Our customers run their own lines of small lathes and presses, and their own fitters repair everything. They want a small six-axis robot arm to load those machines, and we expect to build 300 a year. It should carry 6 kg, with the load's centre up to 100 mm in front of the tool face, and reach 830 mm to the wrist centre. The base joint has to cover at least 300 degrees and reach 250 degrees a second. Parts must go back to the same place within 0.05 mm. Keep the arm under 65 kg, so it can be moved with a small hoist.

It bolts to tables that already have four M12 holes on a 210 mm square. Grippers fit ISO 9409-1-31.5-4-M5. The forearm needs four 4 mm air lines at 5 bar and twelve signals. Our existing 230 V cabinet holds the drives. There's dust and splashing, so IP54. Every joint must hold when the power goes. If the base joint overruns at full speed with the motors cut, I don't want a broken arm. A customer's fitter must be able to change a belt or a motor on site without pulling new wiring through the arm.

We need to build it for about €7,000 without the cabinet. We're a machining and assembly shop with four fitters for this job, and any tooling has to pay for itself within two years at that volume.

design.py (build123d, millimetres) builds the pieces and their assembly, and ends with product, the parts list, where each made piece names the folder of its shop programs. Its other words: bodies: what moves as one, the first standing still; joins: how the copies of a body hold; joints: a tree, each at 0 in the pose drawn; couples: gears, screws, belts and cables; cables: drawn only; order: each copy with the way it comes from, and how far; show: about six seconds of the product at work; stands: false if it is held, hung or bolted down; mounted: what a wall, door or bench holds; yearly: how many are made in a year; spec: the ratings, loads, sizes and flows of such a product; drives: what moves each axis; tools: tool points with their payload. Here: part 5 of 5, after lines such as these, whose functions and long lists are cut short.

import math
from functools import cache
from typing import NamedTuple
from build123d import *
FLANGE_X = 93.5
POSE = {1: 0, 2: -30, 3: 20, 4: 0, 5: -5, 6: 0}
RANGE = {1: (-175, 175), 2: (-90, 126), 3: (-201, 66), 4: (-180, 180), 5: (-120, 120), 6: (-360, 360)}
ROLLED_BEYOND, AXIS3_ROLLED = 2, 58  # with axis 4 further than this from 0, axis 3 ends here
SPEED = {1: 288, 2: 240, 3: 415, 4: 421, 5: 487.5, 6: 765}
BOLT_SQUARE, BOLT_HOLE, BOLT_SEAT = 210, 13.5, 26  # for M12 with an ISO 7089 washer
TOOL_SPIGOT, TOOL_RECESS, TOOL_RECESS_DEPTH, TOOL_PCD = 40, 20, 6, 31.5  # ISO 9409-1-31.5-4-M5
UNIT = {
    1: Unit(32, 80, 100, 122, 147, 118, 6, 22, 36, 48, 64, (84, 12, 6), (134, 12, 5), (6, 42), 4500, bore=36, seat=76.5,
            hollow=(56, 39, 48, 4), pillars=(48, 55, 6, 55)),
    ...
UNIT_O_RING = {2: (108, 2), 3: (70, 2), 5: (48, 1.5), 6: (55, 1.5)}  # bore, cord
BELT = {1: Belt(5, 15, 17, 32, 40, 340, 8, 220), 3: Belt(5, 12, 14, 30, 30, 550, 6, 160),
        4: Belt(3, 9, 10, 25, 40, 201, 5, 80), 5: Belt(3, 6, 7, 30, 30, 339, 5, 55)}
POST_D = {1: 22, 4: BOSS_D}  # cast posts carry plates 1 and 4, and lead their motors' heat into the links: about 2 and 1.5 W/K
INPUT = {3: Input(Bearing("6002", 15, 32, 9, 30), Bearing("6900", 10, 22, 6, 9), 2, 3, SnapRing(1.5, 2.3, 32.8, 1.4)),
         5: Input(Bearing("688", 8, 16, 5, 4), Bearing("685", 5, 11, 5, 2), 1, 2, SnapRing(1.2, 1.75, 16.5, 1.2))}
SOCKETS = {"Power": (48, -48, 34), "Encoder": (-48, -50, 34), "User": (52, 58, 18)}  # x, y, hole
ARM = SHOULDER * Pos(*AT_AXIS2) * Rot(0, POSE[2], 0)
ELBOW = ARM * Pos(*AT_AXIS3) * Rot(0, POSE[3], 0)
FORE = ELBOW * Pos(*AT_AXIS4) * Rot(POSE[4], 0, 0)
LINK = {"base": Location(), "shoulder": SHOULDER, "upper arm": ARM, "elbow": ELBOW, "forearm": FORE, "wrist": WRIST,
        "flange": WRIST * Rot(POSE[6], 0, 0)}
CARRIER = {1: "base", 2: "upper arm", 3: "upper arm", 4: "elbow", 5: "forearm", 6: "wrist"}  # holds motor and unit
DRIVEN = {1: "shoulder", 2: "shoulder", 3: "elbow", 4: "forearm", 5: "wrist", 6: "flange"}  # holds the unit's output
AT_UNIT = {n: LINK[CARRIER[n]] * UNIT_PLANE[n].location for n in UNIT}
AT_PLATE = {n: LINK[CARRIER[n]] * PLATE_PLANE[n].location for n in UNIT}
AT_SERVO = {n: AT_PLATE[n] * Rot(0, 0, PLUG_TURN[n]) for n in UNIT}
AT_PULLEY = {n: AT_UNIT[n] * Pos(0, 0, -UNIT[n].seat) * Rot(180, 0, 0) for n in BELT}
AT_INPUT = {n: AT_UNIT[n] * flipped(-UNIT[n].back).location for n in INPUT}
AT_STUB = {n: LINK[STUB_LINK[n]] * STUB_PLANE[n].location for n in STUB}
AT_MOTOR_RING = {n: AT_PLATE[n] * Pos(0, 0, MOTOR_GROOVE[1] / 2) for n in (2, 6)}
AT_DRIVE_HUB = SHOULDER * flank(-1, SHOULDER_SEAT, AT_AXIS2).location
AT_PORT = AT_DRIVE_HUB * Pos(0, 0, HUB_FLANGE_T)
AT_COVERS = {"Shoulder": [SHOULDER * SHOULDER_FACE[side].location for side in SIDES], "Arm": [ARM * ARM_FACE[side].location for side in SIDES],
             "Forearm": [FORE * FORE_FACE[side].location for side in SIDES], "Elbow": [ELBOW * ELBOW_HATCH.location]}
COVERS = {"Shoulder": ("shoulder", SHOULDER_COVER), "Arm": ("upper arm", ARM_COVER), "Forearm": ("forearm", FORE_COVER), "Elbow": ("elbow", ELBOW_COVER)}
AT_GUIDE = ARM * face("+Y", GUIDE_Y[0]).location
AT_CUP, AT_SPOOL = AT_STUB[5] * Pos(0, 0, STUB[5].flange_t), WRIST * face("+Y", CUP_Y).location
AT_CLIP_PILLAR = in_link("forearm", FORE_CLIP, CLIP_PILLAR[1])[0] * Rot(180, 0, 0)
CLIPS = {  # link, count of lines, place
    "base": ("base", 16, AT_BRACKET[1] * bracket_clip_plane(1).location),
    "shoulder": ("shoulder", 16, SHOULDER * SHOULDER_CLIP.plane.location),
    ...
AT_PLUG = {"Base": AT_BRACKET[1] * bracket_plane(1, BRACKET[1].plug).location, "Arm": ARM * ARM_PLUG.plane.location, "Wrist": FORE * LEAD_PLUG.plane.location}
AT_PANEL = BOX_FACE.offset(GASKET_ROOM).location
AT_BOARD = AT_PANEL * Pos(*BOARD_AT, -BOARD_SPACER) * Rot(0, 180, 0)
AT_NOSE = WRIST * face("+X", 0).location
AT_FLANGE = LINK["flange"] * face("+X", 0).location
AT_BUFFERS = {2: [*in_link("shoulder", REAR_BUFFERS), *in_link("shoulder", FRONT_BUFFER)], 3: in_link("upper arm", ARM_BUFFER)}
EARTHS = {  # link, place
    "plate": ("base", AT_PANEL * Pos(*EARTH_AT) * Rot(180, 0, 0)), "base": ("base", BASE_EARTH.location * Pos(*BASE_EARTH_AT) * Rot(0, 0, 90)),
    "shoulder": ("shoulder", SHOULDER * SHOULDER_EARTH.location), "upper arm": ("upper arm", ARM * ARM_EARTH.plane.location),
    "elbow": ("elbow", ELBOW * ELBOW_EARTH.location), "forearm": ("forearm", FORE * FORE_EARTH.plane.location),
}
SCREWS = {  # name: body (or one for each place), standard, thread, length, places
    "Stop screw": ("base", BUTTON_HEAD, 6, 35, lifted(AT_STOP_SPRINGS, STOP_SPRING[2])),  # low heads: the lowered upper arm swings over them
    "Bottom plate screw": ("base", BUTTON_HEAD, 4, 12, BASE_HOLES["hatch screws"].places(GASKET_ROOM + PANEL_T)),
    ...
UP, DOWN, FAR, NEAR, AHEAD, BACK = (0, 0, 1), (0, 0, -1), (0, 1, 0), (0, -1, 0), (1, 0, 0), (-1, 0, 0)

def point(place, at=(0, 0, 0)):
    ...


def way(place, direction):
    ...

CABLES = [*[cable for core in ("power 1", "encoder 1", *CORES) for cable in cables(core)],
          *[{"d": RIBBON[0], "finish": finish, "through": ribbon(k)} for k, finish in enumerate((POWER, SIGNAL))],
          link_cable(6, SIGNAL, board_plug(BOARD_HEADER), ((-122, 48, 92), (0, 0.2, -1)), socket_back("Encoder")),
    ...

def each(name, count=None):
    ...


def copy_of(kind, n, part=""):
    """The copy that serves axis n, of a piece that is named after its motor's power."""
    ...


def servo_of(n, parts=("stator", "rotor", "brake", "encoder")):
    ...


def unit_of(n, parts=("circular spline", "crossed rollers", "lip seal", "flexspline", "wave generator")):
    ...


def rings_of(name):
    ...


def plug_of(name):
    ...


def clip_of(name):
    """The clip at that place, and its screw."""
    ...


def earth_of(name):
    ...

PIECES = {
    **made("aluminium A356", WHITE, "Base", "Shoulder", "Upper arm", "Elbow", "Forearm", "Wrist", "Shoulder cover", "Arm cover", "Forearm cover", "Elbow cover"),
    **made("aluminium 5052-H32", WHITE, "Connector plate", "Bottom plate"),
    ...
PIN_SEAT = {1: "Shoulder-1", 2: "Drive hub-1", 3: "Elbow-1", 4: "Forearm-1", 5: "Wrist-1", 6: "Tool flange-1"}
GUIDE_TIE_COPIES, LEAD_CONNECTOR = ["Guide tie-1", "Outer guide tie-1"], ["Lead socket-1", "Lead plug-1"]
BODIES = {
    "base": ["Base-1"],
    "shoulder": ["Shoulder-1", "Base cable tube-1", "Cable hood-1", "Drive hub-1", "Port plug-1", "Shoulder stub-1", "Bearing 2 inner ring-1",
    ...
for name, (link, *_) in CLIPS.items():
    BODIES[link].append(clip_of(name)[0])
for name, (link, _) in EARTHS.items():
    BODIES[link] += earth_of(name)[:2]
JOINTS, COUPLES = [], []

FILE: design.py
for n, (inner, outer) in enumerate(zip(LINK, list(LINK)[1:]), 1):
    axis = way(LINK[inner], {1: UP, 4: AHEAD, 6: AHEAD}.get(n, FAR))
    spin = way(AT_SERVO[n], UP)
    cam = f"input {n}" if n in BELT else f"rotor {n}"
    BODIES[CARRIER[n]] += [*unit_of(n)[:3], *servo_of(n, ("stator", "brake", "encoder"))]
    BODIES[CARRIER[n]] += [f"{name} {n}-1" for name, axes in (("O-ring", UNIT_O_RING), ("Motor O-ring", AT_MOTOR_RING)) if n in axes]
    BODIES[DRIVEN[n]] += [f"Unit {n} flexspline-1", f"Dowel {n}-1"]
    BODIES[f"rotor {n}"] = servo_of(n, ["rotor"])
    BODIES.setdefault(cam, []).append(f"Unit {n} wave generator-1")
    JOINTS += [{"name": f"axis {n}", "type": "hinge", "on": inner, "moves": outer, "at": point(AT_UNIT[n]), "axis": axis, "range": [v - POSE[n] for v in RANGE[n]]},
               {"name": f"rotor {n}", "type": "hinge", "on": CARRIER[n], "moves": f"rotor {n}", "at": point(AT_SERVO[n]), "axis": spin}]
    sense = round(Vector(axis).dot(Vector(spin))) * (-1 if CARRIER[n] == inner else 1)
    COUPLES.append({"follows": cam, "drive": f"axis {n}", "ratio": sense * UNIT[n].ratio, "between": unit_of(n, ("wave generator", "flexspline")), "unit": True})
    if n in BELT:
        BODIES[CARRIER[n]] += [f"Motor plate {n}-1", f"Belt {n}-1"]
        BODIES[f"rotor {n}"] += [copy_of("Motor pulley", n), f"Cap {n} washer-1"]
        BODIES[cam].append(f"Axis {n} pulley-1")
        JOINTS.append({"name": cam, "type": "hinge", "on": CARRIER[n], "moves": cam, "at": point(AT_UNIT[n], (0, 0, -UNIT[n].end)), "axis": spin})
        COUPLES.append({"follows": f"rotor {n}", "drive": cam, "between": [copy_of("Motor pulley", n), f"Axis {n} pulley-1"], "belt": f"Belt {n}-1"})
    if n in INPUT:
        BODIES[CARRIER[n]] += [f"Input cover {n}-1", f"Input bearing {n} outer ring-1", f"Snap ring {n}-1"]
        BODIES[cam] += [f"Pulley {n} washer-1", f"Input bearing {n} inner ring-1", f"Pilot bearing {n} inner ring-1"]
        BODIES[DRIVEN[n]].append(f"Pilot bearing {n} outer ring-1")
for name, (body, *_) in SCREWS.items():
    for k, copy in enumerate(each(name)):
        BODIES[body[k] if isinstance(body, list) else body].append(copy)


def put(names, place, toward=1, travel=60):
    """A step of assembly: the copies come in along the z axis of place, from that side."""
    return {"put": names if isinstance(names, list) else [names], "from": way(place, (0, 0, toward)), "travel": travel}


def screw_in(*names):
    """Each name is a kind of screw, or one copy of it."""
    steps = []
    for name in names:
        kind, sides = name.partition("-")[0], {}
        for copy, place in zip(each(kind), SCREWS[kind][4]):
            if name in (kind, copy):
                sides.setdefault(tuple(way(place, UP)), (place, []))[1].append(copy)
        steps += [put(group, place, 1, SCREWS[kind][3] + 25) for place, group in sides.values()]
    return steps


def pinned(name, n, *steps):
    """The piece that the output of axis n drives, with its diamond pin pressed in to a gauge."""
    return {"group": name, "steps": [{"put": [PIN_SEAT[n]]}, put(f"Dowel {n}-1", AT_UNIT[n], -1, 20), *steps]}


def input_shaft_in(n):
    """Each bearing is pressed by the ring that it fits with, on the bench. The shaft then slides into the unit with its cover on."""
    cover = {"group": f"input cover {n}", "steps": [{"put": [f"Input cover {n}-1"]}, put(rings_of(f"Input bearing {n}"), AT_INPUT[n], -1, 20),
                                                    put(f"Snap ring {n}-1", AT_INPUT[n], -1, 20)]}
    shaft = {"group": f"input shaft {n}", "steps": [{"put": unit_of(n, ["wave generator"])}, put(rings_of(f"Pilot bearing {n}"), AT_INPUT[n], -1, 20),
                                                    cover, put(f"@input cover {n}", AT_INPUT[n])]}
    return [put(f"O-ring {n}-1", AT_INPUT[n]), shaft, put(f"@input shaft {n}", AT_INPUT[n], 1, 80), *screw_in(f"Unit {n} screw")]


def motor_group(n):
    return {"group": f"motor {n}", "steps": [
        {"put": servo_of(n)}, put(f"Motor plate {n}-1", AT_PLATE[n]), *screw_in(f"Motor {n} screw"),
        put(copy_of("Motor pulley", n), AT_PLATE[n]), put(f"Cap {n} washer-1", AT_PLATE[n]), *screw_in(f"Cap {n} screw")]}


def belt_on(n):
    # The belt is endless: it is looped over the plain pulley, and a spring balance pulls the plate while its screws are tightened
    washers = [put(each(f"Plate {n} washer", 4), AT_PLATE[n], -1, 180)] if n in POST_D else []
    return [{"put": [f"Belt {n}-1"], "in_place": "wound"}, *washers, *screw_in(f"Plate {n} screw")]


def bearing_in(n):
    return put(rings_of(f"Bearing {n}"), AT_STUB[n])


def pulley_on(n, travel=40):
    washers = [put(f"Pulley {n} washer-1", AT_PULLEY[n])] if n in INPUT else []
    return [put(f"Axis {n} pulley-1", AT_PULLEY[n], 1, travel), *washers, *screw_in(f"Pulley {n} screw")]


def clip_on(name, travel=60):
    clip, screw = clip_of(name)
    return [put(clip, CLIPS[name][2], 1, travel), *screw_in(screw)]


def plug_on(name):
    return [put(plug_of(name), AT_PLUG[name]), *screw_in(f"{name} socket screw")]


def earth_on(name, travel=60):
    *parts, screw = earth_of(name)
    return [*[put(part, EARTHS[name][1], 1, travel) for part in parts], *screw_in(screw)]


def close(name):
    steps = [put(f"{name} {part}-{k}", place) for k, place in enumerate(AT_COVERS[name], 1) for part in ("gasket", "cover")]
    return [*steps, *screw_in(*[s for s in (f"{name} cover screw", f"{name} cover plug") if s in SCREWS])]


UPRIGHT = Location()
ORDER = [
    {"put": ["Base-1"]}, {"group": "stop clamp", "steps": [{"put": ["Stop clamp-1"]}, put("Stop lining-2", UPRIGHT, -1, 30)]},
    *[put(names, UPRIGHT) for names in ("Stop lining-1", "Stop block-1", "@stop clamp", each("Stop spring washer", 2))], *screw_in("Stop screw"),
    put(unit_of(1), UPRIGHT, 1, 100), *screw_in("Unit 1 screw"), *pulley_on(1, 200),
    motor_group(1), {"put": ["@motor 1"], "path": [[18, 0, 0], [0, 0, -30], [18, 0, 0], [0, 0, -180]]}, *belt_on(1), put(each("Pillar 1", 2), UPRIGHT, -1, 220),
    pinned("shoulder", 1, put("Skirt wiper-1", UPRIGHT, -1, 20)),
    put("@shoulder", UPRIGHT, 1, 80), *screw_in("Output 1 screw"), put("Base cable tube-1", UPRIGHT, 1, 370), *screw_in("Tube 1 screw"),
    # The lower loom is let down the tube and led out of the window, module by module, while the well is still open.
    {"group": "bracket 1", "steps": [{"put": ["Harness bracket-1"]}, *clip_on("base"), *plug_on("Base")]},
    put("@bracket 1", UPRIGHT, -1, 160), *screw_in("Bracket 1 screw"), *earth_on("base", 170), *clip_on("shoulder"), *earth_on("shoulder"),
    put("Cable hood-1", UPRIGHT, 1, 230), *screw_in("Hood screw", "Transport plug"), {"put": ["Hood sealant-1"], "in_place": "poured"},
    *[put(copy, place, 1, 230) for copy, place in zip(each("Shoulder buffer", 3), AT_BUFFERS[2])],

    {"group": "arm", "steps": [{"put": ["Upper arm-1"]}, put("O-ring 2-1", AT_UNIT[2]), put(unit_of(2), AT_UNIT[2], 1, 70), *screw_in("Unit 2 screw"),
                               put("Motor O-ring 2-1", AT_STUB[2], 1, 120), put(each("Guide pillar", 4), AT_GUIDE, 1, 120), bearing_in(2),
                               put("Elbow buffer-1", ARM, 1, 210)]},
    put("@arm", ARM, 1, 200), put(servo_of(2), AT_STUB[2], 1, 210), *screw_in("Motor 2 screw", "Cam 2 screw"),
    # The loom is led through the loose stub and up the beam, and is tied into the guide.
    put("Harness guide-1", AT_GUIDE, 1, 100), *screw_in("Guide screw"), {"put": GUIDE_TIE_COPIES, "in_place": "tied"},
    put("Shoulder stub-1", AT_STUB[2], 1, 90), pinned("drive hub", 2), put("@drive hub", AT_DRIVE_HUB, 1, 70),
    *screw_in("Output 2 screw", "Hub screw", "Stub 2 screw"), put("Port plug-1", AT_PORT),

    pinned("elbow", 3, bearing_in(3)), put("@elbow", ARM, 1, 200),
    put(unit_of(3)[:-1], AT_UNIT[3], -1, 90), *input_shaft_in(3), *screw_in("Output 3 screw"), *earth_on("elbow", 170),
    put("Elbow stub-1", AT_STUB[3], 1, 70), *screw_in("Stub 3 screw"), *pulley_on(3), motor_group(3), put("@motor 3", AT_PLATE[3], 1, 160), *belt_on(3),

    put(unit_of(4), AT_UNIT[4], 1, 80), *screw_in("Unit 4 screw"), *pulley_on(4, 170),
    # The spring balance hangs on a rod through the chin's port, and the plate's screws are tightened through the rear hatch.
    motor_group(4), put("@motor 4", AT_UNIT[4], -1, 180), *belt_on(4), *screw_in("Belt port plug"), put(each("Pillar 4", 2), AT_UNIT[4], -1, 190),
    pinned("forearm", 4), put("@forearm", AT_UNIT[4], 1, 40), *screw_in("Output 4 screw"), put("Elbow cable tube-1", AT_UNIT[4], 1, 380), *screw_in("Tube 4 screw"),
    put("End bush-1", AT_UNIT[4], -1, 160), put("Access plug-1", AT_UNIT[4], 1, 140), put(each("Wrist buffer", 2), AT_UNIT[4], 1, 140),
    put(each("Air outlet", 4), FORE), put("Tool socket-1", FORE),
    {"put": each("Air coupling", 4), "path": [[8 * v for v in way(FORE, (0, 0, -1))], [100 * v for v in way(FORE, FAR)]]},
    # The upper loom is drawn back through the tube, and its crimped contacts click into their modules. It is clamped with the axes at mid-travel.
    {"group": "bracket 4", "steps": [{"put": ["Elbow bracket-1"]}, *clip_on("elbow")]},
    {"put": ["@bracket 4"], "path": [[round(far * v, 2) for v in way(ELBOW, toward)] for far, toward in ((14, BACK), (12, (0, -1, -0.5)), (130, BACK))]},
    *screw_in("Bracket 4 screw"), put("Clip pillar-1", AT_CLIP_PILLAR, -1, 110), *clip_on("forearm", 90), *earth_on("forearm", 110),
    *clip_on("upper arm"), *earth_on("upper arm"), *plug_on("Arm"),

    pinned("wrist", 5, bearing_in(5)), put("@wrist", AT_UNIT[4], 1, 110),
    put(unit_of(5)[:-1], AT_UNIT[5], -1, 50), *input_shaft_in(5), *screw_in("Output 5 screw"), put("Wrist stub-1", AT_STUB[5], 1, 40), *screw_in("Stub 5 screw"),
    *pulley_on(5), motor_group(5), put("@motor 5", AT_PLATE[5], 1, 130), *belt_on(5),

    {"group": "nose", "steps": [{"put": servo_of(6)}, {"put": ["Lead tie-1"], "in_place": "tied"}, put("Motor O-ring 6-1", AT_NOSE), put("Motor seat-1", AT_NOSE),
                                *screw_in("Motor 6 screw"), put("O-ring 6-1", AT_NOSE), put(unit_of(6), AT_NOSE), *screw_in("Cam 6 screw")]},
    # The motor's two leads go ahead of it, into the neck and out through the stub.
    put("@nose", AT_NOSE, 1, 110), put("Nose ring-1", AT_NOSE), *screw_in("Nose screw"),
    pinned("tool flange", 6), put("@tool flange", AT_NOSE), *screw_in("Flange screw"),
    # The cassette is wound, potted and closed on the bench, and taped at mid-travel. The motor's plug is drawn out and latched in it; then it goes in, with axis 5 at 0.
    {"group": "cassette", "steps": [{"put": ["Cassette cup-1"]}, put("Cassette spool-1", AT_CUP), put(LEAD_CONNECTOR, AT_CUP), put("Cassette lid-1", AT_CUP)]},
    put("@cassette", AT_CUP, 1, 70), *screw_in("Cassette screw"), *plug_on("Wrist"),

    {"group": "connectors", "steps": [
        {"put": ["Connector plate-1"]}, put([*each("Large socket gasket", 2), "Small socket gasket-1"], AT_PANEL),
        put([f"{name} socket-1" for name in SOCKETS], AT_PANEL), *screw_in("Socket screw"), put(each("Air inlet", 4), AT_PANEL), *earth_on("plate"),
        put(each("Board spacer", 4), AT_BOARD), put("Junction board-1", AT_BOARD), put("Battery pad-1", AT_BOARD),
        put("Battery pack-1", AT_BOARD), put("Battery box-1", AT_BOARD), *screw_in("Board screw", "Battery screw")]},
    put("Plate gasket-1", AT_PANEL), put("@connectors", AT_PANEL), *screw_in("Connector plate screw"),
    put("Bottom gasket-1", UPRIGHT, -1, 20), put("Bottom plate-1", UPRIGHT, -1, 20), *screw_in("Bottom plate screw"),
    *[step for name in COVERS for step in close(name)],
]
# N m, rated and peak: the least of motor, belt and unit. At axis 4 the motor leaves (0.477 x 1.6 - 0.36 for the sealed shaft's drag) x 50 = 20
TORQUE = {1: (150, 390), 2: (178, 455), 3: (75, 175), 4: (17, 30), 5: (15, 29), 6: (5.5, 16)}


def move(seconds, *angles):
    return {"move": {f"axis {n}": angle for n, angle in enumerate(angles, 1)}, "seconds": seconds}


product = {
    "name": "Mantis 830-A6 six-axis robot arm",
    "yearly": 300,
    "pieces": PIECES,
    "bodies": BODIES,
    "joins": [*[[f"Dowel {n}-1", seat, "press"] for n, seat in PIN_SEAT.items()],
              *[[f"Bearing {n} outer ring-1", link, "press"] for n, link in ((2, "Upper arm-1"), (3, "Elbow-1"), (5, "Wrist-1"))],  # N7, with retaining compound
              *[[f"{kind} bearing {n} inner ring-1", f"Unit {n} wave generator-1", "press"] for n in INPUT for kind in ("Input", "Pilot")],
              *[[piece, f"Input cover {n}-1", how] for n in INPUT for piece, how in ((f"Input bearing {n} outer ring-1", "press"), (f"Snap ring {n}-1", "snap"))],
              ["Stop lining-1", "Base-1", "glue"], ["Stop lining-2", "Stop clamp-1", "glue"],
              ["Battery pad-1", "Connector plate-1", "glue"], ["Access plug-1", "Forearm-1", "snap"], ["End bush-1", "Elbow cable tube-1", "glue"],
              *[[pad, "Forearm-1", "glue"] for pad in each("Wrist buffer", 2)], ["Skirt wiper-1", "Shoulder-1", "glue"],
              *[["Hood sealant-1", piece, "glue"] for piece in ("Shoulder-1", "Cable hood-1")],
              *[[tie, "Harness guide-1", "tie"] for tie in GUIDE_TIE_COPIES], ["Lead tie-1", copy_of("Servo", 6, "brake"), "tie"],
              ["Cassette lid-1", "Cassette cup-1", "glue"], ["Lead socket-1", "Cassette spool-1", "glue"]],
    "joints": JOINTS,
    "couples": COUPLES,
    "drives": [{"joint": f"axis {n}", "by": servo_of(n, ("stator", "rotor")), "rated": rated, "peak": peak, "speed": SPEED[n], "brake": True}
               for n, (rated, peak) in TORQUE.items()],
    "tools": [{"on": "Tool flange-1", "at": point(AT_FLANGE, (0, 0, FLANGE_X)), "payload_kg": 6}],
    "cables": CABLES,
    "order": ORDER,
    "show": [move(1.2, -70, 55, -10, 0, 60, 0), move(0.6, -70, 75, -15, 0, 45, 90), move(0.6, -70, 45, -25, 0, 70, 90),
             move(1.6, 110, 35, -45, 120, -60, -120), move(1.0, 110, 75, -15, 0, 45, -280), move(1.6, 0, 0, 0, 0, 0, 0)],
    "stands": False,
    "mounted": ["Base-1"],
    "spec": {"coupled_limit": {"joint": "axis 3", "most": AXIS3_ROLLED - POSE[3], "unless": "axis 4", "within": [-ROLLED_BEYOND, ROLLED_BEYOND]},
             "grams": 59000, "volts": 230, "ip": 54, "mates": [["Tool flange-1", f"PCD {TOOL_PCD}"], ["Base-1", f"holes {BOLT_SQUARE}"]],
             "loads": [{"on": "Tool flange-1", "newtons": 60}, *[{"joint": f"axis {n}", "newton_metres": peak} for n, (_, peak) in TORQUE.items()]]},
}
